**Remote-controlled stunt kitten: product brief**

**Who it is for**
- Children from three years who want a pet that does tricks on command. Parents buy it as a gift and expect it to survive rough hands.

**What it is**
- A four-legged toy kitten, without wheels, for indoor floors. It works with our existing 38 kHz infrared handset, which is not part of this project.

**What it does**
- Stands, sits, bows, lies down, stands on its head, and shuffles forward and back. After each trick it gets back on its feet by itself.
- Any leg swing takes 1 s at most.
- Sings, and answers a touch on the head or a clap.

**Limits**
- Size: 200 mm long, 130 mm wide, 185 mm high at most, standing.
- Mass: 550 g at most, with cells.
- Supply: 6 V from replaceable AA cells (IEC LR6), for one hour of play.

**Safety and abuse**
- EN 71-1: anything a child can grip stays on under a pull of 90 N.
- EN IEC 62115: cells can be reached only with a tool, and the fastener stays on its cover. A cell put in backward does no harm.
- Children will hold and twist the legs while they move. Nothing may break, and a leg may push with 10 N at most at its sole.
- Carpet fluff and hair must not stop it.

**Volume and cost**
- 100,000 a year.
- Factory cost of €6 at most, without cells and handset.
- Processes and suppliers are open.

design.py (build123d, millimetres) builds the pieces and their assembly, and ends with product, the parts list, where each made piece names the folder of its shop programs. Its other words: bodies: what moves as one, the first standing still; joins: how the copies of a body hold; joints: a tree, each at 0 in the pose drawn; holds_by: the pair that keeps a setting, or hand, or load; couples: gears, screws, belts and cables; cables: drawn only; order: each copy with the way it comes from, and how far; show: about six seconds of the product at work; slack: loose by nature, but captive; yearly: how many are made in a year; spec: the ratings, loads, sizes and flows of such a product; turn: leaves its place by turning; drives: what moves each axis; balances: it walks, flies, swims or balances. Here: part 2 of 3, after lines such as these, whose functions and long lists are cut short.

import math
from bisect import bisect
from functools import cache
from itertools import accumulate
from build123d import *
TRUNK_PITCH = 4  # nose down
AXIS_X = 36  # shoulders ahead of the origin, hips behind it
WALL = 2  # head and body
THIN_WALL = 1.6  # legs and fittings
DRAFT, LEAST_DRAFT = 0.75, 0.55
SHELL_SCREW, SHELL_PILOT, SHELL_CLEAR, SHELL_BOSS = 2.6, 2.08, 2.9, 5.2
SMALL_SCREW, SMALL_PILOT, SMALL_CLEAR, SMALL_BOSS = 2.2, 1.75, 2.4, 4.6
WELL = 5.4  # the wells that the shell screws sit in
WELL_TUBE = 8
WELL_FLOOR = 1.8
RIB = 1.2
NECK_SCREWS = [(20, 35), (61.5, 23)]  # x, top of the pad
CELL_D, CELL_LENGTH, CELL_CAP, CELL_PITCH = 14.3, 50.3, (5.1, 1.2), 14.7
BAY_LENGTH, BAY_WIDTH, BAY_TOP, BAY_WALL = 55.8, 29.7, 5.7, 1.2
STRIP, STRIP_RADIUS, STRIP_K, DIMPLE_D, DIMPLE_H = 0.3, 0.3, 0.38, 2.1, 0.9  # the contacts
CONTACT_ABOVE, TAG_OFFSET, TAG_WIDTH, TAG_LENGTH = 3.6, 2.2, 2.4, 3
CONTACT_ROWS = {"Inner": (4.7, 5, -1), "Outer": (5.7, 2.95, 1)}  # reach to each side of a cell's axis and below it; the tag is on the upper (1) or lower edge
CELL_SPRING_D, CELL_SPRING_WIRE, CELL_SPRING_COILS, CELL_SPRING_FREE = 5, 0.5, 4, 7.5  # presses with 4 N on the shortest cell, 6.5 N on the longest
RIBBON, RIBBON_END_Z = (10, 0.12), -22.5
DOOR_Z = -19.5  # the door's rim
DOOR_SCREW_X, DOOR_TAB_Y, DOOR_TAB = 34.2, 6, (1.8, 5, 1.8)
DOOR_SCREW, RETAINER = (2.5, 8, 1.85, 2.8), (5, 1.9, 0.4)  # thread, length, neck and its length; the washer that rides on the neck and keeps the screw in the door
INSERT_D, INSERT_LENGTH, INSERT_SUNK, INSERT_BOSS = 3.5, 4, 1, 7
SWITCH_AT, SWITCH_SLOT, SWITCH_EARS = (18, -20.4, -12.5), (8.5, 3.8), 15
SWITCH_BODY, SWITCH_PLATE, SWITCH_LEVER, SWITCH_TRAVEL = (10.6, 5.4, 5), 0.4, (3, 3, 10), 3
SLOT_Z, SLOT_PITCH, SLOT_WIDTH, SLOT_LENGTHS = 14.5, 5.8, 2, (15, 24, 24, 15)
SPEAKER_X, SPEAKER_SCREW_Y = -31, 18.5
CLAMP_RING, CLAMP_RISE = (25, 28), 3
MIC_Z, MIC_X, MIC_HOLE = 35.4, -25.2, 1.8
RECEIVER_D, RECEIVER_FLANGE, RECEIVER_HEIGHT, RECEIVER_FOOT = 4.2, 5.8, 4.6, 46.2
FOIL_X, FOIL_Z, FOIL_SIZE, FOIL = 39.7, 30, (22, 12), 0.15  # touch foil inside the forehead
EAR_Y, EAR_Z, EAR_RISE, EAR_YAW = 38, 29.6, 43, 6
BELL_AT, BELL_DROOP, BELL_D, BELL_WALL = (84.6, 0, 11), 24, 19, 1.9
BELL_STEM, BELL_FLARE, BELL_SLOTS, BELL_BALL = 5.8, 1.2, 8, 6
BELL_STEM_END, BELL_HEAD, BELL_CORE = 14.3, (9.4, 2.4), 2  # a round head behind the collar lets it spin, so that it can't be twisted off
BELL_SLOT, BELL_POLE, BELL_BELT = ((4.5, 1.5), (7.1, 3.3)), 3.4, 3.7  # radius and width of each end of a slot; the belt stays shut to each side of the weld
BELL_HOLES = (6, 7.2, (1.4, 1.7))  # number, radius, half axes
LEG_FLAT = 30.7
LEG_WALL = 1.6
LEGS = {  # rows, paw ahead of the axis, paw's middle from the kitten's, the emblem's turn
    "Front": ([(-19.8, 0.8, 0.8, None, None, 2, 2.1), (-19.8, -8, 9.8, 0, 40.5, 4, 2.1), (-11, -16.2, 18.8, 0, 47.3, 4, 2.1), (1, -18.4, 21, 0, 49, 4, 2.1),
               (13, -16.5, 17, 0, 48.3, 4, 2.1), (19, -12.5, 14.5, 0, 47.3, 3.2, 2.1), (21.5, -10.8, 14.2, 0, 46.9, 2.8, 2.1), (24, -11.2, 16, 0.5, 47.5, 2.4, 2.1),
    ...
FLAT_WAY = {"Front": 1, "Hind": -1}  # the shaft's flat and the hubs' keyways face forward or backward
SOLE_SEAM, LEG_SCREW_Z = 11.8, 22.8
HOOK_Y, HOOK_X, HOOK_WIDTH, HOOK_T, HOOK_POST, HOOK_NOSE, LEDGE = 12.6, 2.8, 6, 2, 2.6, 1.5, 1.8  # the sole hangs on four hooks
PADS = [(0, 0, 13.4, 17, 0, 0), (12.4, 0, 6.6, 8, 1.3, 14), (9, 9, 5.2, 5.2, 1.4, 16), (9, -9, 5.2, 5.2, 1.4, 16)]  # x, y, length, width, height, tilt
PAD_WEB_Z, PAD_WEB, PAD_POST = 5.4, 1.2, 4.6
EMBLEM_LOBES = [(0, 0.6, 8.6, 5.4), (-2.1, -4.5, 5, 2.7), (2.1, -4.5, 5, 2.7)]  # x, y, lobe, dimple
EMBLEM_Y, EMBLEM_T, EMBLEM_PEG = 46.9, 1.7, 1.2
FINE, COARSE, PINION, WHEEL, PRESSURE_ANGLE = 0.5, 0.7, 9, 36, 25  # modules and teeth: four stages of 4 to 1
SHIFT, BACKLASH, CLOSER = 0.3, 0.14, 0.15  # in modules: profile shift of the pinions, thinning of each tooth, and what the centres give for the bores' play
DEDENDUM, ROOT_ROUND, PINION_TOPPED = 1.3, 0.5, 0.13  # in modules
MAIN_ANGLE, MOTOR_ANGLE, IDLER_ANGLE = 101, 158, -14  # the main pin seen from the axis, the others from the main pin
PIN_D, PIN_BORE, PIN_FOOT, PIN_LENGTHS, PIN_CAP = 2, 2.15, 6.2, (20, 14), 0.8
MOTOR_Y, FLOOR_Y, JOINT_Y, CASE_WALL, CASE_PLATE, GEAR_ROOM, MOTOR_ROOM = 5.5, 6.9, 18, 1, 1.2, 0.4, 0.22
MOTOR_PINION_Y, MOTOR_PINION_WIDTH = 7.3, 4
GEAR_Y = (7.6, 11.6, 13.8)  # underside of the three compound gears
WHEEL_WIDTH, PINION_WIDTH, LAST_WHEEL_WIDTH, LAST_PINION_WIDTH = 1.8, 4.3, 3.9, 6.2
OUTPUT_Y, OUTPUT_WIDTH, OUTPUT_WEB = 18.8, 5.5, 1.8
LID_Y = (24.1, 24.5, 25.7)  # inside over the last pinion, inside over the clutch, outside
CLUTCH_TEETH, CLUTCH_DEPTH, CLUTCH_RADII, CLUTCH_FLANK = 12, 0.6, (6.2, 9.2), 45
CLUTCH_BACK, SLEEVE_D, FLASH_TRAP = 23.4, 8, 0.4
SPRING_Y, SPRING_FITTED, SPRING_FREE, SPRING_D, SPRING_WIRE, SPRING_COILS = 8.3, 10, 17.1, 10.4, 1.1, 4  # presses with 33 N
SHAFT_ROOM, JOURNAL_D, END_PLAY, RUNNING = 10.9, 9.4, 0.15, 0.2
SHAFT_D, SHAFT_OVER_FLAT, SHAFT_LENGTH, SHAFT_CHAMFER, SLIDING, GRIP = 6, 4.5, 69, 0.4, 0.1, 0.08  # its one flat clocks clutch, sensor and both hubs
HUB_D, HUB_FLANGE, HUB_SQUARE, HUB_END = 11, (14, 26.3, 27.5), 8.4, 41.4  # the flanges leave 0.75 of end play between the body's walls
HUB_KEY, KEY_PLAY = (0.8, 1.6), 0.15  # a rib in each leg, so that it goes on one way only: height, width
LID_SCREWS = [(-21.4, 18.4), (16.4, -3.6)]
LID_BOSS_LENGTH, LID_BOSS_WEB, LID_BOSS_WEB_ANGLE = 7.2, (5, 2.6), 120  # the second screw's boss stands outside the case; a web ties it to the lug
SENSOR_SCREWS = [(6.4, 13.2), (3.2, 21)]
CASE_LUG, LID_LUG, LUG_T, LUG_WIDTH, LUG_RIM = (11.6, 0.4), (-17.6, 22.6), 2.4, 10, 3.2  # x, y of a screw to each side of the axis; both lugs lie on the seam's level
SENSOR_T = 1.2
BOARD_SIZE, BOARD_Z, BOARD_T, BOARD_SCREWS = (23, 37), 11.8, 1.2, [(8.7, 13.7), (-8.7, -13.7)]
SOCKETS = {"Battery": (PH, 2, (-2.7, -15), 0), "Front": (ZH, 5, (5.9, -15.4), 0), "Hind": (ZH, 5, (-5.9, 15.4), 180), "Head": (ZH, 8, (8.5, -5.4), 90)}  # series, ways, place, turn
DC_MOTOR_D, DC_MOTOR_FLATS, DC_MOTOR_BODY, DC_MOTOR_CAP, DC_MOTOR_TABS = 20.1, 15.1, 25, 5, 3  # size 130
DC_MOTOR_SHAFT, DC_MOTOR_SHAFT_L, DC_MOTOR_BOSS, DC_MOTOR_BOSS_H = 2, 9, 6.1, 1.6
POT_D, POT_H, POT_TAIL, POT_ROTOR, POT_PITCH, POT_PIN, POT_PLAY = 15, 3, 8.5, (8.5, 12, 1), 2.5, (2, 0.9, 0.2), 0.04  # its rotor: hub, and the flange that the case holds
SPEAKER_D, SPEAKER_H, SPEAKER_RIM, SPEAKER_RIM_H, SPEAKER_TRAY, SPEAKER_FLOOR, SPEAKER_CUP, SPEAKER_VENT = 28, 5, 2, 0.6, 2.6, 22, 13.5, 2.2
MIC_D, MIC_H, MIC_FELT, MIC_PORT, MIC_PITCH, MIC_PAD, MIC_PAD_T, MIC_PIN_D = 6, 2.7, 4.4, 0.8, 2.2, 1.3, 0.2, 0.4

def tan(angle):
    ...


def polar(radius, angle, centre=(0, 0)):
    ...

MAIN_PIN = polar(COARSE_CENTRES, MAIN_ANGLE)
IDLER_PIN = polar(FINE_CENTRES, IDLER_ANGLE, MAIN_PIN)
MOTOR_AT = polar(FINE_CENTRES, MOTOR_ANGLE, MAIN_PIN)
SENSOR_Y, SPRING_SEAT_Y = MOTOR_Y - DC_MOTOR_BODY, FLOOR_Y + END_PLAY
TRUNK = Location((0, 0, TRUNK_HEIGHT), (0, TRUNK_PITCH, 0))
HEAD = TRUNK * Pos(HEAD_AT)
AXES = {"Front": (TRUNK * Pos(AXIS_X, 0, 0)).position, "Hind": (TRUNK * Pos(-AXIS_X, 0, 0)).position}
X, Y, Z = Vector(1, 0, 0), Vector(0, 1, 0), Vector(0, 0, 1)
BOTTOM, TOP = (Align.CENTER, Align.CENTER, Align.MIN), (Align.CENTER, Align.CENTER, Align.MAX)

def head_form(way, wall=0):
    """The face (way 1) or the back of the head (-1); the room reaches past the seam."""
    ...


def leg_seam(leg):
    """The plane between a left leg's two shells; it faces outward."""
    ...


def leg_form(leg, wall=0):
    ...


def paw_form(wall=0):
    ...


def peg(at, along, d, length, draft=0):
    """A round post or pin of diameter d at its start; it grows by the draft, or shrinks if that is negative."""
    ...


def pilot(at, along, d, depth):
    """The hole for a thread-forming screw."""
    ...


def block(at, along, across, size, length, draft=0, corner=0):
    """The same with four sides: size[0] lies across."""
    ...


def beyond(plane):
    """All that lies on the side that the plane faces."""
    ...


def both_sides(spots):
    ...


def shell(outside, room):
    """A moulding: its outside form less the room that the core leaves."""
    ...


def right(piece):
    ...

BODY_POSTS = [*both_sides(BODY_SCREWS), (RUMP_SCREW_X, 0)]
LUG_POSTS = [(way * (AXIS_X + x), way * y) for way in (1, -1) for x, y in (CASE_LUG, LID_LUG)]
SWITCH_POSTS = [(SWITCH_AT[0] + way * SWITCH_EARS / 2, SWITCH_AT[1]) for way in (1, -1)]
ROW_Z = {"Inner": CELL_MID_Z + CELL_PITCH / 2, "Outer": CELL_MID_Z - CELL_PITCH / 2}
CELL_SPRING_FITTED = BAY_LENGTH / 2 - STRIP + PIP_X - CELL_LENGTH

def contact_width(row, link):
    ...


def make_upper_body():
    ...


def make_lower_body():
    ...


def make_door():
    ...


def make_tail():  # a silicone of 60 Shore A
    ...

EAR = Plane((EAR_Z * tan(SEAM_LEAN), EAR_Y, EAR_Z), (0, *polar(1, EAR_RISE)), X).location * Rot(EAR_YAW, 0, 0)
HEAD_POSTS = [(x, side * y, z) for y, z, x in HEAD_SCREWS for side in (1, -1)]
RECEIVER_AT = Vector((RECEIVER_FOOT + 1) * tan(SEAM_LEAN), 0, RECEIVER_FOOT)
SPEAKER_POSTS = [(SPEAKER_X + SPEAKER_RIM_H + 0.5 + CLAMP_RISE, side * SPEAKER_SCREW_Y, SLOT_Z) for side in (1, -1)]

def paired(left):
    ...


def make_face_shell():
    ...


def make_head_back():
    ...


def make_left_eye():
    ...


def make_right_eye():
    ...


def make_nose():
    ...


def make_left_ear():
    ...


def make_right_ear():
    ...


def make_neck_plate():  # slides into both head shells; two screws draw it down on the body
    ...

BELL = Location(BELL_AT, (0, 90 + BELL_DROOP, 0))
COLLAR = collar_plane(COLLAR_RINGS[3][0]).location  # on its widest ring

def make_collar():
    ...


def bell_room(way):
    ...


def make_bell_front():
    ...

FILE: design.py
def make_bell_back():
    with BuildPart() as bell:
        Sphere(BELL_D / 2, arc_size2=0, align=None)
        add(peg((0, 0, 0), -Z, BELL_STEM, BELL_STEM_END + 1))
        fillet([edge for edge in bell.edges().filter_by(GeomType.CIRCLE) if -BELL_D / 2 < edge.arc_center.Z < -BELL_D / 4], BELL_FLARE)
        with BuildSketch(Plane.XZ):
            head, end = BELL_HEAD[0] / 2, BELL_STEM_END + BELL_HEAD[1]
            Polygon((0, -end), (head - 0.5, -end), (head, 0.5 - end), (head, -BELL_STEM_END - head * tan(DRAFT)), (0, -BELL_STEM_END), align=None)
        revolve(axis=Axis.Z)
        add(peg((0, 0, -end), Z, BELL_CORE + 0.2, end - BELL_D / 2, -DRAFT), mode=Mode.SUBTRACT)
        add(bell_room(-1), mode=Mode.SUBTRACT)
        count, radius, half_axes = BELL_HOLES
        with BuildSketch(Plane.XY.offset(-BELL_BELT)):
            with PolarLocations(radius, count, 180 / count):
                Ellipse(*half_axes)
        extrude(amount=-BELL_D / 2, mode=Mode.SUBTRACT)
    return bell.part


# Legs


def paw_place(leg, side=1):
    """In the leg's frame."""
    return Pos(LEGS[leg][1], side * LEGS[leg][2], -AXES[leg].Z)


def emblem_place(leg, side=1):
    return Pos(0, side * EMBLEM_Y, 0) * Rot(0, -LEGS[leg][3], 0) * Plane((0, 0, 0), -X * side, Y * side).location


def emblem_outline(grow=0):
    with BuildSketch() as outline:
        for x, y, lobe, _ in EMBLEM_LOBES:
            with Locations((x, y)):
                Circle(lobe / 2 + grow)
        fillet([v for v in outline.vertices() if len([e for e in outline.edges() if any((v - w).center().length < 1e-6 for w in e.vertices())]) > 1
                and sum(abs(math.dist((v.X, v.Y), lobe[:2]) - lobe[2] / 2 - grow) < 1e-4 for lobe in EMBLEM_LOBES) > 1], 2 - grow)
    return outline.sketch


def ankle(leg):
    """Where the leg's screw crosses the seam."""
    seam, z = leg_seam(leg), LEG_SCREW_Z - AXES[leg].Z
    return Vector(LEGS[leg][1], seam.origin.Y - seam.z_dir.Z * (z - seam.origin.Z) / seam.z_dir.Y, z)


@cache
def leg_shell(leg, way):
    """The outer (way 1) or the inner shell (-1) of a left leg."""
    paw, seam, screw, lean = paw_place(leg), leg_seam(leg), ankle(leg), way * tan(0.6)
    with BuildPart() as outside:
        add(leg_form(leg))
        add(paw * paw_form())
        add(beyond(seam if way < 0 else seam.reverse()), mode=Mode.SUBTRACT)
        add(paw * beyond(Plane((0, 0, SOLE_SEAM), X, (0, lean, -1))), mode=Mode.SUBTRACT)
        if way > 0:  # the emblem hides the hub's screw
            add(emblem_place(leg) * Solid.extrude(emblem_outline(0.1).face(), Z * 5), mode=Mode.SUBTRACT)
            add(peg((0, HUB_END + LEG_WALL, 0), Y, WELL - 0.1, 8, DRAFT) + peg((0, HUB_END, 0), Y, SHELL_CLEAR, 3), mode=Mode.SUBTRACT)
        else:
            add(peg(screw - Y * WELL_FLOOR, -Y, WELL, 20, DRAFT) + peg(screw + Y, -Y, SHELL_CLEAR, 4), mode=Mode.SUBTRACT)
    with BuildPart() as room:
        add(leg_form(leg, LEG_WALL))
        add(paw * paw_form(LEG_WALL))
        add(block((0, seam.origin.Y - way * 3, 0), Y * way, X, (HUB_SQUARE + 3,) * 2, 20, DRAFT, 2.2), mode=Mode.SUBTRACT)
        add(block((0, HUB_END if way > 0 else LEG_FLAT - 1, 0), -Y * way, X, (HUB_SQUARE - 0.1 * way,) * 2, 9, 0.5, 1.3))
        ledge = block((HOOK_X, way * (HOOK_Y - RIB), SOLE_SEAM), Y * way, X, (40, 2 * LEDGE), 12, 0.5)
        add(paw * (ledge - block((HOOK_X, way * HOOK_Y, SOLE_SEAM), -Y * way, X, (HOOK_WIDTH + 0.2, 6), 3)), mode=Mode.SUBTRACT)
        if way > 0:
            add(emblem_place(leg) * Pos(0, 0, -RIB) * Solid.extrude(emblem_outline(1).face(), Z * 5), mode=Mode.SUBTRACT)
            add(peg(screw - Y, Y, SHELL_BOSS, 20, DRAFT), mode=Mode.SUBTRACT)
            add(pilot(screw - Y, Y, SHELL_PILOT, 8.4))
        else:
            add(peg(screw + Y, -Y, WELL_TUBE, 20, DRAFT), mode=Mode.SUBTRACT)
            add(block((FLAT_WAY[leg] * HUB_SQUARE / 2, LEG_FLAT - 1, 0), Y, X, (2 * HUB_KEY[0], HUB_KEY[1]), 9, -0.5), mode=Mode.SUBTRACT)
    return outside.part, room.part


def make_leg(leg, way, side):
    piece = shell(*leg_shell(leg, way))
    return piece if side > 0 else right(piece)


def pad_outlines(grow=0, pads=PADS):
    with BuildSketch() as outlines:
        for x, y, length, width, *_ in pads:
            with Locations((x, y)):
                Circle(width / 2 + grow) if length == width else Ellipse(length / 2 + grow, width / 2 + grow)
    return outlines.sketch


def pad_form(pad, low, high, height):
    """A pad's outline, grown by low on the floor and by high at that height."""
    with BuildPart() as part:
        loft([pad_outlines(low, [pad]).face(), Pos(0, 0, height) * pad_outlines(high, [pad]).face()], ruled=True)
    return part.part


def hook_gaps():
    """What lies under the hooks' noses, on each side."""
    return paired(block((HOOK_X, HOOK_Y - 0.1, SOLE_SEAM + (LEDGE + 0.1) / 2), Y, X, (HOOK_WIDTH + 2, LEDGE + 0.1), 40))


@cache
def sole():
    with BuildPart() as hooks:
        for x, y in both_sides([(HOOK_X + way * (HOOK_WIDTH - HOOK_T - 0.2) / 2, HOOK_Y - HOOK_POST + 5) for way in (1, -1)]):
            add(block((x, y, SOLE_SEAM + 2 * LEDGE + 0.1), -Z, X, (HOOK_T, 10), 15, 0.5))
        add(hook_gaps(), mode=Mode.SUBTRACT)
        add(paired(block((HOOK_X, HOOK_Y + HOOK_NOSE + 5, SOLE_SEAM), Z, X, (2 * HOOK_WIDTH, 10), 5)), mode=Mode.SUBTRACT)
    with BuildPart() as outside:
        add(paw_form() - beyond(Plane.XY.offset(SOLE_SEAM)))
        add(hooks.part & beyond(Plane.XY.offset(SOLE_SEAM)))
    with BuildPart() as room:
        add(paw_form(LEG_WALL))
        add(hooks.part, mode=Mode.SUBTRACT)
        add(pad_form(PADS[0], RIB + 0.1, RIB, PAD_WEB_Z), mode=Mode.SUBTRACT)
        add([pad_form(pad, 0.05, 0.2, PAD_WEB_Z + 3) for pad in PADS])
    return outside.part, room.part


def make_sole():
    return shell(*sole())


def make_pads():
    with BuildPart() as pads:
        for pad in PADS:
            x, y, _, _, height, tilt = pad
            with BuildPart() as one:
                add(pad_form(pad, 0, 0.09, PAD_WEB_Z))
                lean = Vector(x, y, 0).normalized() * tan(tilt) if tilt else Z * 0
                if tilt:
                    split(bisect_by=Plane((x, y, height), z_dir=Z - lean))
                fillet(one.faces().filter_by(GeomType.PLANE).sort_by(Axis.Z)[0].edges(), 1)
        with BuildSketch(Plane.XY.offset(PAD_WEB_Z)):  # the web that joins them
            add(pad_outlines(RIB, PADS[:1]))
            add(pad_outlines(0.09, PADS[1:]))
            for x, y, *_ in PADS[1:]:
                SlotCenterPoint((x / 2, y / 2), (x, y), 3.6)
        extrude(amount=PAD_WEB)
        add(Pos(0, 0, PAD_WEB_Z + PAD_WEB - 4) * pad_form(PADS[0], -2.1, -2, 4), mode=Mode.SUBTRACT)
        add(peg((0, 0, LEG_SCREW_Z - WELL_TUBE / 2 - 0.05), -Z, PAD_POST - 0.5, LEG_SCREW_Z - WELL_TUBE / 2 - 2, 1))  # bears on the leg's boss
    return pads.part


def make_emblem():
    with BuildPart() as emblem:
        extrude(emblem_outline(), EMBLEM_T)
        fillet(emblem.faces().sort_by(Axis.Z)[-1].edges(), 0.4)
        for x, y, _, dimple in EMBLEM_LOBES:
            add(peg((x, y, EMBLEM_T), -Z, dimple, 0.5, -15), mode=Mode.SUBTRACT)
        Cylinder(WELL / 2 - 0.03, EMBLEM_PEG, align=TOP)
        Cylinder(WELL / 2 - RIB, EMBLEM_PEG, align=TOP, mode=Mode.SUBTRACT)
    return emblem.part


# Drive


def teeth(module, count, shift):
    """Involute teeth with fully rounded roots; the first points along x."""
    pitch = module * count / 2
    base, root = polar(pitch, PRESSURE_ANGLE)[0], pitch - module * (DEDENDUM - shift)
    tip, foot = pitch + module * (1 + shift - (PINION_TOPPED if shift > 0 else 0)), max(base, root + module * ROOT_ROUND)
    involute = lambda r: math.degrees(math.tan(angle := math.acos(min(base / r, 1))) - angle)
    half = lambda r: math.degrees(module * (math.pi / 2 + 2 * shift * tan(PRESSURE_ANGLE) - BACKLASH) / (2 * pitch)) + involute(pitch) - involute(r)
    with BuildSketch() as outline:
        with BuildLine():
            for k in range(count):
                middle = 360 * k / count
                for side in (-1, 1):
                    ThreePointArc(*[polar(r, middle + side * half(r)) for r in (foot, (foot + tip) / 2, tip)])
                Line(polar(tip, middle - half(tip)), polar(tip, middle + half(tip)))
                ThreePointArc(polar(foot, middle + half(foot)), polar(root, middle + 180 / count), polar(foot, middle + 360 / count - half(foot)))
        make_face()
    return outline.sketch


def wheel_radius(module):
    return module * (WHEEL / 2 + 1 - SHIFT)


def shaft_section(play=0):
    """The D of the cross shaft; its flat faces x."""
    with BuildSketch() as outline:
        Circle((SHAFT_D + play) / 2)
        split(bisect_by=Plane.YZ.offset(SHAFT_OVER_FLAT - SHAFT_D / 2 + play / 2), keep=Keep.BOTTOM)
    return outline.sketch


def make_motor_pinion():
    with BuildPart() as pinion:
        extrude(teeth(FINE, PINION, SHIFT), MOTOR_PINION_WIDTH)
        Hole((DC_MOTOR_SHAFT - 0.04) / 2)  # the shaft's knurl cuts into it
    return pinion.part


def compound_gear(wheel_width, module, pinion_width):
    with BuildPart() as gear:
        extrude(teeth(FINE, WHEEL, -SHIFT), wheel_width)
        extrude(teeth(module, PINION, SHIFT), wheel_width + pinion_width)
        Hole(PIN_BORE / 2)
    return gear.part


def make_fast_gear():
    return compound_gear(WHEEL_WIDTH, FINE, PINION_WIDTH)


def make_slow_gear():
    return compound_gear(LAST_WHEEL_WIDTH, COARSE, LAST_PINION_WIDTH)


def clutch_teeth(z, way, turn=0):
    """Face teeth with sloping flanks: they ride over each other at about CLUTCH_SLIP."""
    inner, outer = CLUTCH_RADII
    half = lambda r: r * tan(90 / CLUTCH_TEETH) + CLUTCH_DEPTH / 2 * tan(CLUTCH_FLANK) - 0.03
    with BuildPart() as ring:
        with BuildSketch(Plane((0, 0, z), X, Z * way)):
            with PolarLocations(0, CLUTCH_TEETH, turn):
                Polygon((inner, -half(inner)), (outer - 0.15, -half(outer)), (outer - 0.15, half(outer)), (inner, half(inner)), align=None)
        extrude(amount=CLUTCH_DEPTH, taper=CLUTCH_FLANK)
    return ring.part


def make_output_gear():
    with BuildPart() as gear:
        extrude(teeth(COARSE, WHEEL, -SHIFT), OUTPUT_WIDTH)
        add(peg((0, 0, OUTPUT_WEB), Z, 2 * CLUTCH_RADII[1] + 0.8, OUTPUT_WIDTH, 1), mode=Mode.SUBTRACT)
        add(clutch_teeth(OUTPUT_WEB, 1))
        Cylinder(SHAFT_ROOM / 2 - 0.3, OUTPUT_Y - SPRING_Y - SPRING_FITTED, align=TOP)  # the spring bears here
        Cylinder(SHAFT_ROOM / 2 - 0.3, OUTPUT_WEB + CLUTCH_DEPTH - 0.1, align=BOTTOM)
        Hole((SLEEVE_D + RUNNING) / 2)
    return gear.part


def clutch_sleeve(origin, end):
    """It runs right through gear and spring, to y = end, in the frame of a piece that stands at y = origin."""
    root = OUTPUT_Y + OUTPUT_WEB + CLUTCH_DEPTH
    return peg((0, 0, root - origin), -Z, SLEEVE_D, root - end, -LEAST_DRAFT)


def make_clutch_ring():  # the bore is narrowest at the teeth, so that it lines itself up on the shaft
    face_z, back = OUTPUT_WEB + CLUTCH_DEPTH, CLUTCH_BACK - OUTPUT_Y
    with BuildPart() as ring:
        add(peg((0, 0, face_z), Z, 2 * CLUTCH_RADII[1], back - face_z, -1))
        add(clutch_teeth(face_z, -1, 180 / CLUTCH_TEETH))
        add(clutch_sleeve(OUTPUT_Y, MOTOR_Y + FLASH_TRAP))
        add(peg((0, 0, back), Z, JOURNAL_D + 2, LID_Y[1] - END_PLAY - CLUTCH_BACK))  # shoulder and journal in the lid
        add(peg((0, 0, back), Z, JOURNAL_D, LID_Y[2] - CLUTCH_BACK))
        chamfer(ring.faces().sort_by(Axis.Z)[-1].edges(), 0.3)
        extrude(Pos(0, 0, face_z) * shaft_section(SLIDING), LID_Y[2] - MOTOR_Y, both=True, taper=-LEAST_DRAFT, mode=Mode.SUBTRACT)
        add(peg((0, 0, LID_Y[2] - OUTPUT_Y), -Z, SHAFT_D + 1, 0.4, -45), mode=Mode.SUBTRACT)
    return ring.part


def make_clutch_spring():
    with BuildPart() as spring:
        Cylinder(SPRING_D / 2, SPRING_FITTED, align=BOTTOM)
        Hole(SPRING_D / 2 - SPRING_WIRE)
    return spring.part


def make_spring_seat():  # a shear weld on the sleeve's end, made from the open end, shuts the spring in; it is also the journal in the case
    with BuildPart() as seat:
        Cylinder(JOURNAL_D / 2, SPRING_SEAT_Y - MOTOR_Y, align=TOP)
        chamfer(seat.edges().group_by(Axis.Z)[0], 0.2)
        Cylinder((SHAFT_ROOM - 2 * RUNNING) / 2, SPRING_Y - SPRING_SEAT_Y, align=BOTTOM)
        add(clutch_sleeve(SPRING_SEAT_Y, 0), mode=Mode.SUBTRACT)
        chamfer(seat.faces().sort_by(Axis.Z)[-1].inner_wires()[0].edges(), 0.15)
    return seat.part


def make_cross_shaft():
    with BuildPart() as shaft:
        Cylinder(SHAFT_D / 2, SHAFT_LENGTH)
        chamfer(shaft.edges().filter_by(GeomType.CIRCLE), SHAFT_CHAMFER)
        split(bisect_by=Plane.YZ.offset(SHAFT_OVER_FLAT - SHAFT_D / 2), keep=Keep.BOTTOM)
    return shaft.part


def make_hub():
    flange_d, flange_from, flange_to = HUB_FLANGE
    with BuildPart() as hub:
        add(peg((0, 0, flange_from), Z, flange_d, flange_to - flange_from))  # the body's seam holds it in
        chamfer(hub.faces().sort_by(Axis.Z)[-1].edges(), 0.4)
        add(peg((0, 0, flange_to), Z, HUB_D, LEG_FLAT - flange_to, -LEAST_DRAFT))
        add(block((0, 0, LEG_FLAT), Z, X, (HUB_SQUARE, HUB_SQUARE), HUB_END - LEG_FLAT, -0.5, 1.4))
        chamfer(hub.faces().sort_by(Axis.Z)[-1].edges(), 0.4)
        add(block((HUB_SQUARE / 2, 0, LEG_FLAT), Z, X, (2 * (HUB_KEY[0] + KEY_PLAY), HUB_KEY[1] + 2 * KEY_PLAY), HUB_END - LEG_FLAT, 0.5), mode=Mode.SUBTRACT)
        extrude(shaft_section(-GRIP), SHAFT_LENGTH / 2, mode=Mode.SUBTRACT)  # the flat carries the torque, the flange the pull
        add(peg((0, 0, flange_from), Z, SHAFT_D + 1, 0.5, -45), mode=Mode.SUBTRACT)
        add(pilot((0, 0, HUB_END), -Z, SHELL_PILOT, HUB_END - flange_from), mode=Mode.SUBTRACT)
    return hub.part


def at_y(spot, y):
    return Vector(spot[0], y, spot[1])


def motor_outline(y, to, grow, draft):
    at, along = at_y(MOTOR_AT, y), Y * math.copysign(1, to - y)
    return peg(at, along, DC_MOTOR_D + 2 * grow, abs(to - y), draft) & block(at, along, X, (DC_MOTOR_D + 10, DC_MOTOR_FLATS + 2 * grow), abs(to - y), draft)


def gear_chamber(y, to, wall, draft):
    """The outline of the case's walls, from y on."""
    along, wheel = Y * math.copysign(1, to - y), 2 * (wheel_radius(FINE) + GEAR_ROOM + wall)
    return [motor_outline(y, to, wall + MOTOR_ROOM, draft), *[peg(at_y(pin, y), along, wheel, abs(to - y), draft) for pin in (MAIN_PIN, IDLER_PIN)]]


OUTPUT_ROOM = 2 * (wheel_radius(COARSE) + GEAR_ROOM)
LID_EAR = SMALL_BOSS + 0.4


def lug(spot):
    """A plate that runs from the case's joint along y, to beyond its screw."""
    reach, way = abs(spot[1] - JOINT_Y), math.copysign(1, spot[1] - JOINT_Y)
    middle = spot[0] - math.copysign(LUG_WIDTH / 2 - LUG_RIM - 0.5, spot[0])
    return block((middle, JOINT_Y, LUG_T / 2), Y * way, X, (LUG_WIDTH, LUG_T + 2 * reach * tan(0.5)), reach + LUG_RIM, -0.5)


def lug_hole(spot):
    return peg((*spot, LUG_T + 0.1), -Z, SHELL_CLEAR, LUG_T + 0.2, DRAFT)

def make_gear_case():
    with BuildPart() as case:
        add(gear_chamber(MOTOR_Y, JOINT_Y, CASE_WALL, DRAFT))
        add(motor_outline(MOTOR_Y, MOTOR_Y - 11, CASE_WALL + MOTOR_ROOM, -DRAFT))  # sleeve for the motor
        add(peg((0, MOTOR_Y, 0), Y, SHAFT_ROOM + 2 * CASE_WALL, JOINT_Y - MOTOR_Y, 0.5))
        add(peg((0, JOINT_Y, 0), -Y, OUTPUT_ROOM + 2 * CASE_WALL, CASE_PLATE))
        add(peg(at_y(LID_SCREWS[1], JOINT_Y), -Y, LID_EAR, LID_BOSS_LENGTH, -DRAFT))
        add(lug(CASE_LUG))
        toward = at_y(polar(1, LID_BOSS_WEB_ANGLE), 0)
        add(block(at_y(LID_SCREWS[1], JOINT_Y) + toward * LID_BOSS_WEB[0] / 2, -Y, toward, LID_BOSS_WEB, LID_BOSS_LENGTH, -DRAFT))
        add(lug_hole(CASE_LUG), mode=Mode.SUBTRACT)
        for spot in SENSOR_SCREWS:
            add(peg(at_y(spot, SENSOR_Y), Y, SMALL_BOSS - 0.2, MOTOR_Y - SENSOR_Y + 0.5, 0.5))
            add(pilot(at_y(spot, SENSOR_Y), Y, SMALL_PILOT, 9), mode=Mode.SUBTRACT)
        add(gear_chamber(FLOOR_Y, JOINT_Y, 0, DRAFT), mode=Mode.SUBTRACT)
        add(motor_outline(MOTOR_Y, SENSOR_Y, 0.05, LEAST_DRAFT), mode=Mode.SUBTRACT)
        add(peg((0, FLOOR_Y, 0), Y, SHAFT_ROOM, JOINT_Y - FLOOR_Y, 0.5), mode=Mode.SUBTRACT)
        add(peg((0, MOTOR_Y, 0), Y, JOURNAL_D + RUNNING, FLOOR_Y - MOTOR_Y), mode=Mode.SUBTRACT)
        add(peg(at_y(polar(SHAFT_ROOM / 2, MAIN_ANGLE - 22), FLOOR_Y), Y, SHAFT_ROOM - 1, JOINT_Y - FLOOR_Y, 0.5), mode=Mode.SUBTRACT)  # opens the spring's room to the gears
        add(peg(at_y(MOTOR_AT, MOTOR_Y), Y, DC_MOTOR_BOSS + 0.1, 2), mode=Mode.SUBTRACT)
        add(peg(at_y(LID_SCREWS[0], JOINT_Y), -Y, SMALL_BOSS, JOINT_Y - FLOOR_Y, 0.5))
        for spot in LID_SCREWS:
            add(pilot(at_y(spot, JOINT_Y), -Y, SMALL_PILOT, 6), mode=Mode.SUBTRACT)
        away = (at_y(IDLER_PIN, 0) - at_y(MAIN_PIN, 0)).normalized()
        add(peg(at_y(IDLER_PIN, FLOOR_Y), Y, SMALL_BOSS, GEAR_Y[1] - FLOOR_Y - 0.1, -DRAFT) & beyond(Plane(at_y(IDLER_PIN, FLOOR_Y), z_dir=away - Y * tan(1))))  # half a boss, clear of the first wheel
        for pin in (MAIN_PIN, IDLER_PIN):
            add(peg(at_y(pin, FLOOR_Y), Y, SMALL_BOSS + 0.2, GEAR_Y[0] - FLOOR_Y - 0.1))
            add(peg(at_y(pin, PIN_FOOT), Y, PIN_D, 6), mode=Mode.SUBTRACT)
    return case.part


def make_gear_lid():
    over_pinion, over_clutch, top = LID_Y
    pinion_room, depth = COARSE * (PINION + 2 + 2 * SHIFT - 2 * PINION_TOPPED) + 2 * GEAR_ROOM, JOINT_Y - MOTOR_Y
    main_end, idler_end = (PIN_FOOT + length + PIN_CAP for length in PIN_LENGTHS)
    with BuildPart() as lid:
        add(gear_chamber(JOINT_Y, JOINT_Y + CASE_PLATE, CASE_WALL + depth * tan(DRAFT), 0))
        add(peg(at_y(LID_SCREWS[1], JOINT_Y), Y, LID_EAR + 0.4, CASE_PLATE))
        add(peg((0, JOINT_Y, 0), Y, OUTPUT_ROOM + 2 * CASE_WALL, top - JOINT_Y, -LEAST_DRAFT))
        add(peg(at_y(MAIN_PIN, over_pinion), -Y, pinion_room + 2 * CASE_WALL, over_pinion - JOINT_Y, LEAST_DRAFT))
        add(peg(at_y(MAIN_PIN, over_pinion), Y, pinion_room + 2 * CASE_WALL, CASE_PLATE, -35))  # slopes to clear the body's wall, as does the pin's boss
        add(peg(at_y(MAIN_PIN, main_end), -Y, SMALL_BOSS - 1, main_end - over_pinion, 25))
        add(peg(at_y(IDLER_PIN, JOINT_Y), Y, SMALL_BOSS, idler_end - JOINT_Y, -DRAFT))
        add(peg(at_y(IDLER_PIN, JOINT_Y), -Y, PIN_D + 1.4, JOINT_Y - GEAR_Y[1] - WHEEL_WIDTH - PINION_WIDTH - 0.1))
        add(lug(LID_LUG))
        add(lug_hole(LID_LUG), mode=Mode.SUBTRACT)
        add(peg((0, over_clutch, 0), -Y, OUTPUT_ROOM - 0.12, over_clutch - MOTOR_Y, 0.5), mode=Mode.SUBTRACT)
        add(peg(at_y(MAIN_PIN, over_pinion), -Y, pinion_room, over_pinion - JOINT_Y, LEAST_DRAFT), mode=Mode.SUBTRACT)
        add(peg((0, JOINT_Y, 0), Y, JOURNAL_D + RUNNING, top), mode=Mode.SUBTRACT)
        for pin, length in zip((MAIN_PIN, IDLER_PIN), PIN_LENGTHS):
            add(peg(at_y(pin, PIN_FOOT), Y, PIN_D + 0.03, length + 0.05), mode=Mode.SUBTRACT)
        for spot in LID_SCREWS:
            add(peg(at_y(spot, JOINT_Y), Y, SMALL_CLEAR, CASE_PLATE), mode=Mode.SUBTRACT)
    return lid.part


MOTOR_TAGS = [(MOTOR_AT[0] + way * DC_MOTOR_D * 0.33, MOTOR_AT[1]) for way in (1, -1)]
SENSOR_CORNERS = [(5.5, 25), (-18, 25), (-23, 21.5), (-23, 2), (-11.5, -4.3), (-4.3, -9.5), (4.3, -9.5), (11.5, -3), (11.5, 11)]
SENSOR_PADS = [(-14.8, 3.2 + 1.8 * k) for k in range(5)]  # the lead: ground, position, 3.3 V, motor, motor
LEAD_HOLE = ((-19.9, 6.8), 3)  # the lead is threaded through it, which takes a pull off the solder
SENSOR_HOLES = [((0, 0), SHAFT_D + 1), (MOTOR_AT, DC_MOTOR_BOSS + 0.4), LEAD_HOLE, *[(spot, SMALL_CLEAR) for spot in SENSOR_SCREWS]]
TAG_HOLE = 2.2
POT_PINS = [*[(-POT_TAIL - POT_PIN[0] / 2, k * POT_PITCH) for k in (-1, 0, 1)], (POT_D / 2 + POT_PIN[0] / 2 - 0.1, 0)]  # end, wiper, end, and a fixing tag


def make_position_board():  # it also holds the motor in its sleeve
    with BuildPart() as board:
        with BuildSketch():
            Polygon(*SENSOR_CORNERS, align=None)
            for spot, d in SENSOR_HOLES + [(tag, TAG_HOLE) for tag in MOTOR_TAGS]:
                with Locations(spot):
                    Circle(d / 2, mode=Mode.SUBTRACT)
        extrude(amount=SENSOR_T)
    return board.part


def make_main_board():
    with BuildPart() as board:
        with BuildSketch():
            Rectangle(*BOARD_SIZE)
            with Locations(*BOARD_SCREWS):
                Circle(SMALL_CLEAR / 2, mode=Mode.SUBTRACT)
        extrude(amount=BOARD_T)
    return board.part


# Battery contacts: x runs across the bay, y up from the cell's axis, z toward the cell

CONTACTS = {f"{row} {kind}": (row, kind == "link") for row in CONTACT_ROWS for kind in ("link", "terminal")}
TAG_FLAT = math.pi / 2 * (STRIP_RADIUS + STRIP_K * STRIP) + TAG_LENGTH


def dimples(link):
    """Each takes a cell's pip, or centres a spring."""
    return [(side * CELL_PITCH / 2, 0) for side in (1, -1)] if link else [(0, 0)]


def contact_outline(row, link, tag=0):
    """The plate, with so much of its tag lying flat."""
    half, (_, below, way) = contact_width(row, link) / 2, CONTACT_ROWS[row]
    edge, far = (CONTACT_ABOVE, -below)[::way]
    near, off = TAG_WIDTH / 2 - TAG_OFFSET, -TAG_WIDTH / 2 - TAG_OFFSET
    tongue = [(way * near, edge), (way * near, edge + way * tag), (way * off, edge + way * tag), (way * off, edge)] if tag else []
    return [(way * half, far), (way * half, edge), *tongue, (-way * half, edge), (-way * half, far)]


def make_contact(row, link, bent=True):  # it slides into its pocket with the tag straight; bending the tag back locks it
    _, below, way = CONTACT_ROWS[row]
    with BuildPart() as contact:
        with BuildSketch():
            Polygon(*contact_outline(row, link, 0 if bent else TAG_FLAT), align=None)
        extrude(amount=STRIP)
        for x, y in dimples(link):
            add(peg((x, y, STRIP + DIMPLE_H), -Z, DIMPLE_D, DIMPLE_H, 45))
            add(peg((x, y, DIMPLE_H), -Z, DIMPLE_D, DIMPLE_H, 45), mode=Mode.SUBTRACT)
        if bent:
            with BuildSketch(Plane((-way * TAG_OFFSET, CONTACT_ABOVE if way > 0 else -below, -STRIP_RADIUS), Y * way, X * way)):
                with BuildLine():
                    inner, outer = (CenterArc((0, 0), r, 90, -90) for r in (STRIP_RADIUS, STRIP_RADIUS + STRIP))
                    Polyline(inner @ 1, inner @ 1 - Y * TAG_LENGTH, outer @ 1 - Y * TAG_LENGTH, outer @ 1)
                    Line(inner @ 0, outer @ 0)
                make_face()
            extrude(amount=TAG_WIDTH / 2, both=True)
    return contact.part


def make_cell_spring():
    with BuildPart() as spring:
        Cylinder(CELL_SPRING_D / 2, CELL_SPRING_FITTED, align=BOTTOM)
        Hole(CELL_SPRING_D / 2 - CELL_SPRING_WIRE)
    return spring.part


def make_speaker_clamp():
    bore, outside = CLAMP_RING
    with BuildPart() as clamp:
        add(peg((0, 0, 0), Z, outside, CLAMP_RISE + THIN_WALL, DRAFT))
        with BuildSketch(Plane.XY.offset(CLAMP_RISE)):
            SlotCenterToCenter(2 * SPEAKER_SCREW_Y, SMALL_BOSS + 2)
            with GridLocations(2 * SPEAKER_SCREW_Y, 0, 2, 1):
                Circle(SMALL_CLEAR / 2, mode=Mode.SUBTRACT)
        extrude(amount=THIN_WALL)
        add(peg((0, 0, 0), Z, bore, CLAMP_RISE + THIN_WALL, DRAFT), mode=Mode.SUBTRACT)
    return clamp.part


# Bought parts


def make_pot_case():  # hollow-shaft position sensor, lying on its board
    hub, flange, thickness = POT_ROTOR
    with BuildPart() as case:
        with BuildSketch():
            Circle(POT_D / 2)
            Rectangle(POT_TAIL, 4 * POT_PITCH, align=(Align.MAX, Align.CENTER))
        extrude(amount=POT_H)
        with Locations(*POT_PINS):
            Box(*POT_PIN, align=BOTTOM)
        Hole(hub / 2 + POT_PLAY)
        with Locations((0, 0, POT_H / 2)):
            Cylinder(flange / 2 + POT_PLAY, thickness + 2 * POT_PLAY, mode=Mode.SUBTRACT)
    return case.part


def make_pot_rotor():  # takes a 6 mm D shaft, 4.5 over the flat
    hub, flange, thickness = POT_ROTOR
    with BuildPart() as rotor:
        with Locations((0, 0, POT_H / 2)):
            Cylinder(hub / 2, POT_H - 0.4)
            Cylinder(flange / 2, thickness)
        extrude(shaft_section(POT_PLAY), POT_H, mode=Mode.SUBTRACT)
    return rotor.part


def make_door_screw():  # captive pan head: the shank is necked under the head
    d, length, neck, neck_length = DOOR_SCREW
    with BuildPart() as screw:
        with BuildSketch(Plane.XZ):
            Polygon((0, -length), (neck / 2, -length), (d / 2, 0.3 - length), (d / 2, -neck_length), (neck / 2, -neck_length), (neck / 2, 0), (d, 0), (d, 0.4 * d), (0.6 * d, 0.85 * d), (0, 0.85 * d), align=None)
        revolve(axis=Axis.Z)
        with Locations((0, 0, 0.85 * d)):
            with PolarLocations(0, 2, 0, 180):
                Box(d, 0.22 * d, 0.85 * d, mode=Mode.SUBTRACT)  # cross recess
    return screw.part


def make_retainer():
    outside, bore, thickness = RETAINER
    with BuildPart() as washer:
        Cylinder(outside / 2, thickness, align=BOTTOM)
        Hole(bore / 2)
    return washer.part


def make_insert():
    with BuildPart() as insert:
        Cylinder(INSERT_D / 2, INSERT_LENGTH, align=TOP)
        Hole(DOOR_SCREW[0] / 2)
    return insert.part


def make_ribbon():  # glued to the left wall, it runs behind both inner cells and hangs out on the right
    width, thickness = RIBBON
    wall = lambda z, inset: BAY_WIDTH / 2 + (BAY_TOP - z) * tan(0.5) - inset
    with BuildPart() as ribbon:
        with BuildSketch(Plane.YZ):
            for inset, mode in ((0, Mode.ADD), (thickness, Mode.SUBTRACT)):
                top, foot = BAY_TOP - inset, RIBBON_END_Z
                with BuildSketch(mode=mode) as outline:
                    Polygon((wall(foot, inset), foot), (wall(top, inset), top), (-wall(top, inset), top), (-wall(foot, inset), foot), align=None)
                    fillet(outline.vertices().group_by(Axis.Y)[-1], CELL_D / 3 - inset)
            with Locations((0, DOOR_Z + 1)):
                Rectangle(BAY_WIDTH, BAY_WIDTH, align=(Align.MIN, Align.MAX), mode=Mode.SUBTRACT)
        extrude(amount=width / 2, both=True)
    return ribbon.part


def make_screw(d, length):  # pan head, thread-forming
    head, high, point = 0.95 * d, 0.83 * d, 0.8 * d
    with BuildPart() as screw:
        with BuildSketch(Plane.XZ):
            Polygon((0, -length), (0.1 * d, -length), (d / 2, point - length), (d / 2, 0), (head, 0), (head, 0.58 * high), (0.66 * head, high), (0, high), align=None)
        revolve(axis=Axis.Z)
        with Locations((0, 0, high)):
            with PolarLocations(0, 2, 0, 180):
                Box(d, 0.22 * d, high, mode=Mode.SUBTRACT)  # cross recess
    return screw.part


def make_pin(length):
    with BuildPart() as pin:
        Cylinder(PIN_D / 2, length, align=BOTTOM)
        chamfer(pin.edges().filter_by(GeomType.CIRCLE), 0.2)
    return pin.part


def make_cell():  # AA
    radius, shoulder = CELL_D / 2, CELL_LENGTH - CELL_CAP[1]
    with BuildPart() as cell:
        with BuildSketch(Plane.XZ):
            Polygon((0, 0), (radius - 0.4, 0), (radius, 0.5), (radius, shoulder - 0.5), (radius - 0.4, shoulder), (CELL_CAP[0] / 2, shoulder), (CELL_CAP[0] / 2, CELL_LENGTH), (0, CELL_LENGTH), align=None)
        revolve(axis=Axis.Z)
    return cell.part


def make_ball():
    with BuildPart() as ball:
        Sphere(BELL_BALL / 2)
    return ball.part


def make_motor():
    with BuildPart() as motor:
        for less, length in ((0, DC_MOTOR_BODY - DC_MOTOR_CAP), (1, DC_MOTOR_BODY)):  # can, then end cap
            with BuildSketch():
                Circle((DC_MOTOR_D - less) / 2)
                Rectangle(DC_MOTOR_D + 1, DC_MOTOR_FLATS - less, mode=Mode.INTERSECT)
            extrude(amount=-length)
        fillet(motor.faces().sort_by(Axis.Z)[-1].edges(), 0.45)
        Cylinder(DC_MOTOR_BOSS / 2, DC_MOTOR_BOSS_H, align=BOTTOM)
        Cylinder(DC_MOTOR_SHAFT / 2 + 0.02, 2 * DC_MOTOR_BOSS_H + 2, mode=Mode.SUBTRACT)
        with Locations((0, 0, -DC_MOTOR_BODY)):
            Cylinder(DC_MOTOR_BOSS / 2, DC_MOTOR_TABS / 2, align=TOP)  # rear bearing
        with Locations(*[(x - MOTOR_AT[0], 0, -DC_MOTOR_BODY) for x, _ in MOTOR_TAGS]):
            Box(0.4, DC_MOTOR_D * 0.1, DC_MOTOR_TABS, align=TOP)  # terminals
    return motor.part


def make_motor_shaft():  # its knurl for the pinion is drawn plain
    with BuildPart() as shaft:
        with Locations((0, 0, -DC_MOTOR_BOSS_H - 0.9)):
            Cylinder(DC_MOTOR_SHAFT / 2, DC_MOTOR_SHAFT_L + DC_MOTOR_BOSS_H + 0.9, align=BOTTOM)
        chamfer(shaft.edges().group_by(Axis.Z)[-1], 0.2)
    return shaft.part


def make_speaker_basket():
    a, b, g = SPEAKER_D / 2 - SPEAKER_RIM - 0.8, SPEAKER_FLOOR / 2, -SPEAKER_RIM_H
    with BuildPart() as basket:
        with BuildSketch(Plane.XZ):  # 0.5 mm sheet, pressed to a tray with a flat rim
            with BuildLine():
                Polyline((0, -SPEAKER_TRAY), (b, -SPEAKER_TRAY), (a, g), (SPEAKER_D / 2, g), (SPEAKER_D / 2, g - 0.5), (a + 0.5, g - 0.5), (b + 0.4, -SPEAKER_TRAY - 0.5), (0, -SPEAKER_TRAY - 0.5), close=True)
            make_face()
        revolve(axis=Axis.Z)
        with PolarLocations((SPEAKER_CUP + SPEAKER_FLOOR) / 4, 6):
            Cylinder(SPEAKER_VENT / 2, 100, mode=Mode.SUBTRACT)
        with Locations((0, 0, -SPEAKER_H)):
            Cylinder(SPEAKER_CUP / 2, SPEAKER_H - SPEAKER_TRAY, align=BOTTOM)  # the magnet in its cup
        fillet(basket.edges().group_by(Axis.Z)[0], 0.5)
    return basket.part


def make_speaker_cone():
    a, g, c = SPEAKER_D / 2 - SPEAKER_RIM, -SPEAKER_RIM_H, SPEAKER_CUP * 0.36
    roll, low = 0.07 * SPEAKER_D, -SPEAKER_TRAY + 0.6
    with BuildPart() as cone:
        with BuildSketch(Plane.XZ):  # rim, roll, cone and dome
            with BuildLine():
                for up in (0, 0.25):
                    Line((a - 0.02, g + up), (a - 0.8, g + up))
                    ThreePointArc((a - 0.8, g + up), (a - 0.8 - roll / 2, g + up + 0.1 * roll), (a - 0.8 - roll, g + up))
                    Line((a - 0.8 - roll, g + up), (c, low + up))
                    ThreePointArc((c, low + up), (c / 2, low + up + 0.19 * c), (0, low + up + 0.25 * c))
                Line((a - 0.02, g), (a - 0.02, g + 0.25))
                Line((0, low + 0.25 * c), (0, low + 0.25 * c + 0.25))
            make_face()
        revolve(axis=Axis.Z)
    return cone.part


def make_speaker_gasket():
    with BuildPart() as gasket:
        Cylinder(SPEAKER_D / 2, SPEAKER_RIM_H, align=TOP)
        Hole(SPEAKER_D / 2 - SPEAKER_RIM)
    return gasket.part


def make_speaker_terminals():
    with BuildPart() as terminals:
        with Locations((0, -(SPEAKER_FLOOR + SPEAKER_CUP) / 4, -SPEAKER_TRAY - 0.5)):
            Box(SPEAKER_CUP * 0.38, (SPEAKER_FLOOR - SPEAKER_CUP) / 2 - 0.6, 0.6, align=TOP)
            with Locations((-SPEAKER_CUP * 0.1, 0, -0.6), (SPEAKER_CUP * 0.1, 0, -0.6)):
                Cylinder(1.1, 0.2, align=TOP)  # solder
    return terminals.part


def make_mic_can():
    with BuildPart() as can:
        Cylinder(MIC_D / 2, MIC_H, align=BOTTOM)
        fillet(can.edges().group_by(Axis.Z)[-1], 0.25)
        fillet(can.edges().group_by(Axis.Z)[0], 0.15)  # the edge is rolled over the board
        Cylinder(MIC_D / 2 - 0.6, 0.2, align=BOTTOM, mode=Mode.SUBTRACT)
        with Locations((0, 0, 0.2)):
            Cylinder(MIC_D / 2 - 0.2, MIC_H - 0.4, align=BOTTOM, mode=Mode.SUBTRACT)
        with Locations((0, 0, MIC_H)):
            Cylinder(MIC_PORT / 2, 1, mode=Mode.SUBTRACT)
    return can.part


def make_mic_cloth():
    with BuildPart() as cloth:
        with Locations((0, 0, MIC_H)):
            Cylinder(MIC_FELT / 2, 0.2, align=BOTTOM)
    return cloth.part


def make_mic_board():
    with BuildPart() as board:
        with Locations((0, 0, 0.2)):
            Cylinder(MIC_D / 2 - 0.2, 0.4, align=BOTTOM)
    return board.part


def make_mic_terminals():
    with BuildPart() as terminals:
        with Locations((-MIC_PITCH / 2, 0, 0.2), (MIC_PITCH / 2, 0, 0.2)):
            Cylinder(MIC_PAD / 2, MIC_PAD_T + 0.2, align=TOP)
            Cylinder(MIC_PIN_D / 2, MIC_PAD_T + 0.2, align=TOP)
        with Locations((MIC_PITCH / 2, 0, 0.2)):  # the track that joins ground to the can
            Box(MIC_D / 2 - 0.6 - MIC_PITCH / 2, MIC_PAD / 2, 0.05, align=(Align.MIN, Align.CENTER, Align.MAX))
    return terminals.part


def make_socket(series, ways):
    pitch, ends, width, height, _ = series
    with BuildPart() as socket:
        Box(pitch * (ways - 1) + ends, width, height, align=BOTTOM)
        with Locations((0, 0, 1.5)):
            Box(pitch * (ways - 1) + ends - 1, width - 1, height, align=BOTTOM, mode=Mode.SUBTRACT)
            with Locations((0, width / 2, 0)):  # the key
                Box(pitch * (ways - 1), 2, height, align=BOTTOM, mode=Mode.SUBTRACT)
    return socket.part


def make_plug(series, ways):
    pitch, ends, width, height, proud = series
    with BuildPart() as plug:
        with Locations((0, 0, 1.5)):
            Box(pitch * (ways - 1) + ends - 1.04, width - 1.04, height - 1.5, align=BOTTOM)
            with Locations((0, width / 4, 0)):
                Box(pitch * (ways - 1) - 0.1, width / 2, height - 1.5, align=BOTTOM)
        with Locations((0, 0, height)):
            Box(pitch * (ways - 1) + ends, width, proud, align=BOTTOM)
    return plug.part


def make_receiver():
    with BuildPart() as receiver:
        Cylinder(RECEIVER_D / 2, RECEIVER_HEIGHT, align=BOTTOM)
        fillet(receiver.edges().group_by(Axis.Z)[-1], RECEIVER_D / 2 - 0.2)
        Cylinder(RECEIVER_FLANGE / 2, 1, align=BOTTOM)
        with GridLocations(0, 1.5, 1, 3):
            Box(0.4, 0.5, 3, align=TOP)  # leads
    return receiver.part


def make_foil():
    with BuildPart() as foil:
        add(head_form(1, WALL + 0.04) & block((0, 0, FOIL_Z), X, Y, FOIL_SIZE, 60, 0, 3))
        add(head_form(1, WALL + 0.04 + FOIL), mode=Mode.SUBTRACT)
    return foil.part


def make_switch():  # its lever points to -z
    with BuildPart() as switch:
        Box(*SWITCH_BODY, align=BOTTOM)
        Box(SWITCH_EARS + 4.4, SWITCH_BODY[1], SWITCH_PLATE, align=BOTTOM)
        with GridLocations(SWITCH_EARS, 0, 2, 1):
            Hole(SMALL_CLEAR / 2)
        Box(SWITCH_LEVER[0] + SWITCH_TRAVEL + 0.02, SWITCH_LEVER[1] + 0.2, 2.1, align=BOTTOM, mode=Mode.SUBTRACT)
        with Locations((0, 0, SWITCH_BODY[2])):
            with GridLocations(SWITCH_TRAVEL, 0, 3, 1):
                Box(1.2, 0.4, 2.6, align=BOTTOM)  # solder tags
    return switch.part


def make_switch_lever():  # at "on"
    with BuildPart() as lever:
        with Locations((-SWITCH_TRAVEL / 2, 0, 2.05)):
            Box(*SWITCH_LEVER[:2], SWITCH_LEVER[2] + 2.05, align=TOP)
    return lever.part


# Places

DRIVES = [TRUNK * Pos(AXIS_X, 0, 0), TRUNK * Pos(-AXIS_X, 0, 0) * Rot(0, 0, 180)]  # shoulders, hips
UPRIGHT = [TRUNK_PITCH, -TRUNK_PITCH]  # turns each shaft so that its legs stand upright
LEG_PLACES = [(leg, side) for leg in LEGS for side in (1, -1)]


def facing(at, along, across=None):
    return Plane(origin=Vector(at), x_dir=across, z_dir=Vector(along)).location


def in_drive(k, spot, y, turn=0, way=1):
    """A round piece's place in drive k; its z lies along the drive's y."""
    return DRIVES[k] * Pos(at_y(spot, y)) * Rot(0, -turn, 0) * Rot(-90 * way, 0, 0)


def gear_turns(k):
    """How the slow gear, the two fast gears and the motor's pinion stand so that their teeth mesh."""
    turns = [UPRIGHT[k]]
    for toward in (MAIN_ANGLE, IDLER_ANGLE, IDLER_ANGLE + 180, MOTOR_ANGLE):
        turns.append((toward + 180 + ((toward - turns[-1]) * WHEEL - 180) / PINION) % 360)
    return turns[1:]


def on_shaft(y, way=1):
    return [in_drive(k, (0, 0), y, UPRIGHT[k], way) for k in (0, 1)]


def on_wall(row, end, y):
    """On the bay's front (1) or rear wall (-1), at the height of a cell's axis."""
    return TRUNK * facing((end * BAY_LENGTH / 2, y, ROW_Z[row]), -X * end, -Y * end)


CELL_PLACES = [(row, side) for row in ROW_Z for side in (1, -1)]  # side is also the end of the bay that holds its spring
SPEAKER = HEAD * facing((SPEAKER_X, 0, SLOT_Z), -X, -Y)
MICROPHONE = HEAD * facing((MIC_X + MIC_H + 0.2, 0, MIC_Z), -X, Y)
SOCKET_PLACES = {name: TRUNK * Pos(*at, BOARD_Z + BOARD_T) * Rot(0, 0, turn) for name, (_, _, at, turn) in SOCKETS.items()}

if __name__ == "__main__":
    shell_screw, small_screw, short_screw = make_screw(SHELL_SCREW, 8), make_screw(SMALL_SCREW, 6), make_screw(SMALL_SCREW, 5)
    one_sole, pads, emblem, hub, cell = make_sole(), make_pads(), make_emblem(), make_hub(), make_cell()
    case, lid, motor, motor_shaft, pinion = make_gear_case(), make_gear_lid(), make_motor(), make_motor_shaft(), make_motor_pinion()
    fast, slow, output, ring, spring, seat = make_fast_gear(), make_slow_gear(), make_output_gear(), make_clutch_ring(), make_clutch_spring(), make_spring_seat()
    shaft, pot_case, pot_rotor, position_board, cell_spring = make_cross_shaft(), make_pot_case(), make_pot_rotor(), make_position_board(), make_cell_spring()
    inner_terminal, outer_terminal = make_contact("Inner", False), make_contact("Outer", False)
    main_pin, idler_pin = (make_pin(length) for length in PIN_LENGTHS)
    front, hind, both = Pos(AXES["Front"]), Pos(AXES["Hind"]), (0, 1)
    assembly = Compound(children=[
        TRUNK * make_lower_body(),  # Lower body-1
        TRUNK * make_upper_body(),  # Upper body-1
        TRUNK * make_door(),  # Battery door-1
        TRUNK * make_tail(),  # Tail-1
        TRUNK * COLLAR * make_collar(),  # Collar-1
        TRUNK * BELL * make_bell_front(),  # Bell front-1
        TRUNK * BELL * make_bell_back(),  # Bell back-1
        Pos((TRUNK * BELL).position - Z * (BELL_D / 2 - BELL_WALL - BELL_BALL / 2 - 0.1)) * make_ball(),  # Bell ball-1
        TRUNK * make_neck_plate(),  # Neck plate-1
        HEAD * make_face_shell(),  # Face shell-1
        HEAD * make_head_back(),  # Rear head shell-1
        HEAD * EAR * make_left_ear(),  # Left ear-1
        HEAD * facing((EAR.position.X, -EAR_Y, EAR_Z), Plane(EAR).z_dir - Y * 2 * Plane(EAR).z_dir.Y, (0, *polar(1, 180 - EAR_RISE))) * make_right_ear(),  # Right ear-1
        HEAD * make_left_eye(),  # Left eye-1
        HEAD * make_right_eye(),  # Right eye-1
        HEAD * make_nose(),  # Nose-1
        HEAD * make_foil(),  # Touch foil-1
        HEAD * Pos(RECEIVER_AT) * make_receiver(),  # Infrared receiver-1
        MICROPHONE * make_mic_can(),  # Microphone can-1
        MICROPHONE * make_mic_cloth(),  # Microphone cloth-1
        MICROPHONE * make_mic_board(),  # Microphone board-1
        MICROPHONE * make_mic_terminals(),  # Microphone terminals-1
        SPEAKER * make_speaker_basket(),  # Speaker basket-1
        SPEAKER * make_speaker_cone(),  # Speaker cone-1
        SPEAKER * make_speaker_gasket(),  # Speaker gasket-1
        SPEAKER * make_speaker_terminals(),  # Speaker terminals-1
        HEAD * facing((SPEAKER_X + SPEAKER_RIM_H + 0.5, 0, SLOT_Z), X, Y) * make_speaker_clamp(),  # Speaker clamp-1
        front * make_leg("Front", 1, 1),  # Front left leg-1
        front * make_leg("Front", 1, -1),  # Front right leg-1
        hind * make_leg("Hind", 1, 1),  # Hind left leg-1
        hind * make_leg("Hind", 1, -1),  # Hind right leg-1
        front * make_leg("Front", -1, 1),  # Front left inner shell-1
        front * make_leg("Front", -1, -1),  # Front right inner shell-1
        hind * make_leg("Hind", -1, 1),  # Hind left inner shell-1
        hind * make_leg("Hind", -1, -1),  # Hind right inner shell-1
        *[Pos(AXES[leg]) * paw_place(leg, side) * one_sole for leg, side in LEG_PLACES],  # Sole
        *[Pos(AXES[leg]) * paw_place(leg, side) * pads for leg, side in LEG_PLACES],  # Paw pads
        *[Pos(AXES[leg]) * emblem_place(leg, side) * emblem for leg, side in LEG_PLACES],  # Emblem plug
        *[facing(AXES[leg], Y * side, X * FLAT_WAY[leg]) * hub for leg, side in LEG_PLACES],  # Leg hub
        *[place * case for place in DRIVES],  # Gear case
        *[place * lid for place in DRIVES],  # Gear lid
        *[in_drive(k, MOTOR_AT, MOTOR_Y) * motor for k in both],  # Motor
        *[in_drive(k, MOTOR_AT, MOTOR_Y) * motor_shaft for k in both],  # Motor shaft
        *[in_drive(k, MOTOR_AT, MOTOR_PINION_Y, gear_turns(k)[3]) * pinion for k in both],  # Motor pinion
        *[in_drive(k, pin, y, gear_turns(k)[n]) * fast for k in both for pin, y, n in ((MAIN_PIN, GEAR_Y[0], 2), (IDLER_PIN, GEAR_Y[1], 1))],  # Fast gear
        *[in_drive(k, MAIN_PIN, GEAR_Y[2], gear_turns(k)[0]) * slow for k in both],  # Slow gear
        *[in_drive(k, MAIN_PIN, PIN_FOOT) * main_pin for k in both],  # Main pin
        *[in_drive(k, IDLER_PIN, PIN_FOOT) * idler_pin for k in both],  # Idler pin
        *[place * shaft for place in on_shaft(0)],  # Cross shaft
        *[place * output for place in on_shaft(OUTPUT_Y)],  # Output gear
        *[place * ring for place in on_shaft(OUTPUT_Y)],  # Clutch ring
        *[place * spring for place in on_shaft(SPRING_Y)],  # Clutch spring
        *[place * seat for place in on_shaft(SPRING_SEAT_Y)],  # Spring seat
        *[in_drive(k, (0, 0), SENSOR_Y - SENSOR_T, way=-1) * pot_case for k in both],  # Angle sensor
        *[place * pot_rotor for place in on_shaft(SENSOR_Y - SENSOR_T, -1)],  # Angle sensor rotor
        *[in_drive(k, (0, 0), SENSOR_Y, way=-1) * position_board for k in both],  # Position board
        TRUNK * Pos(0, 0, BOARD_Z) * make_main_board(),  # Main board-1
        SOCKET_PLACES["Battery"] * make_socket(*SOCKETS["Battery"][:2]),  # Battery socket-1
        SOCKET_PLACES["Battery"] * make_plug(*SOCKETS["Battery"][:2]),  # Battery plug-1
        SOCKET_PLACES["Head"] * make_socket(*SOCKETS["Head"][:2]),  # Head socket-1
        SOCKET_PLACES["Head"] * make_plug(*SOCKETS["Head"][:2]),  # Head plug-1
        *[SOCKET_PLACES[leg] * make_socket(*SOCKETS[leg][:2]) for leg in LEGS],  # Drive socket
        *[SOCKET_PLACES[leg] * make_plug(*SOCKETS[leg][:2]) for leg in LEGS],  # Drive plug
        TRUNK * Pos(SWITCH_AT) * make_switch(),  # Switch-1
        TRUNK * Pos(SWITCH_AT) * make_switch_lever(),  # Switch lever-1
        on_wall("Inner", -1, 0) * make_contact("Inner", True),  # Inner link-1
        on_wall("Outer", -1, 0) * make_contact("Outer", True),  # Outer link-1
        *[on_wall("Inner", 1, side * CELL_PITCH / 2) * inner_terminal for side in (1, -1)],  # Inner terminal
        *[on_wall("Outer", 1, side * CELL_PITCH / 2) * outer_terminal for side in (1, -1)],  # Outer terminal
        *[on_wall(row, side, side * CELL_PITCH / 2) * Pos(0, 0, STRIP) * cell_spring for row, side in CELL_PLACES],  # Cell spring
        *[on_wall(row, side, side * CELL_PITCH / 2) * Pos(0, 0, STRIP + CELL_SPRING_FITTED) * cell for row, side in CELL_PLACES],  # Cell
        TRUNK * make_ribbon(),  # Pull ribbon-1
        *[TRUNK * facing((x, y, -WELL_FLOOR), -Z) * shell_screw for x, y in BODY_POSTS],  # Body screw
        *[HEAD * facing((x - WELL_FLOOR, y, z), -X) * shell_screw for x, y, z in HEAD_POSTS],  # Head screw
        *[TRUNK * facing((x, 0, z - WELL_FLOOR), -Z) * shell_screw for x, z in NECK_SCREWS],  # Neck screw
        *[facing(AXES[leg] + Vector(ankle(leg).X, side * (ankle(leg).Y - WELL_FLOOR), ankle(leg).Z), -Y * side) * shell_screw for leg, side in LEG_PLACES],  # Leg screw

        *[facing(AXES[leg] + Y * side * (HUB_END + LEG_WALL), Y * side) * shell_screw for leg, side in LEG_PLACES],  # Hub screw
        *[TRUNK * Pos(x, y, LUG_T) * shell_screw for x, y in LUG_POSTS],  # Drive screw
        TRUNK * facing((DOOR_SCREW_X, 0, DOOR_Z - WELL_FLOOR), -Z) * make_door_screw(),  # Door screw-1
        TRUNK * Pos(DOOR_SCREW_X, 0, DOOR_Z) * make_retainer(),  # Door screw retainer-1
        TRUNK * facing((DOOR_SCREW_X, 0, DOOR_Z + INSERT_SUNK), -Z) * make_insert(),  # Door insert-1
        *[in_drive(k, spot, JOINT_Y + CASE_PLATE) * small_screw for k in both for spot in LID_SCREWS],  # Lid screw
        *[in_drive(k, spot, SENSOR_Y - SENSOR_T, way=-1) * small_screw for k in both for spot in SENSOR_SCREWS],  # Position board screw
        *[TRUNK * Pos(x, y, BOARD_Z + BOARD_T) * small_screw for x, y in BOARD_SCREWS],  # Main board screw
        *[HEAD * facing((x + THIN_WALL, y, z), X) * small_screw for x, y, z in SPEAKER_POSTS],  # Speaker screw
        *[TRUNK * Pos(x, y, SWITCH_AT[2] + SWITCH_PLATE) * short_screw for x, y in SWITCH_POSTS],  # Switch screw
    ])


# The product

BEIGE, PINK, PURPLE, ORANGE, NATURAL = "#f0c29e plastic", "#ea70b0 plastic", "#9a4c88 plastic", "#ee6a2a plastic", "#efe9d8 plastic"
LEG_NAMES = [f"{leg} {'left' if side > 0 else 'right'}" for leg, side in LEG_PLACES]
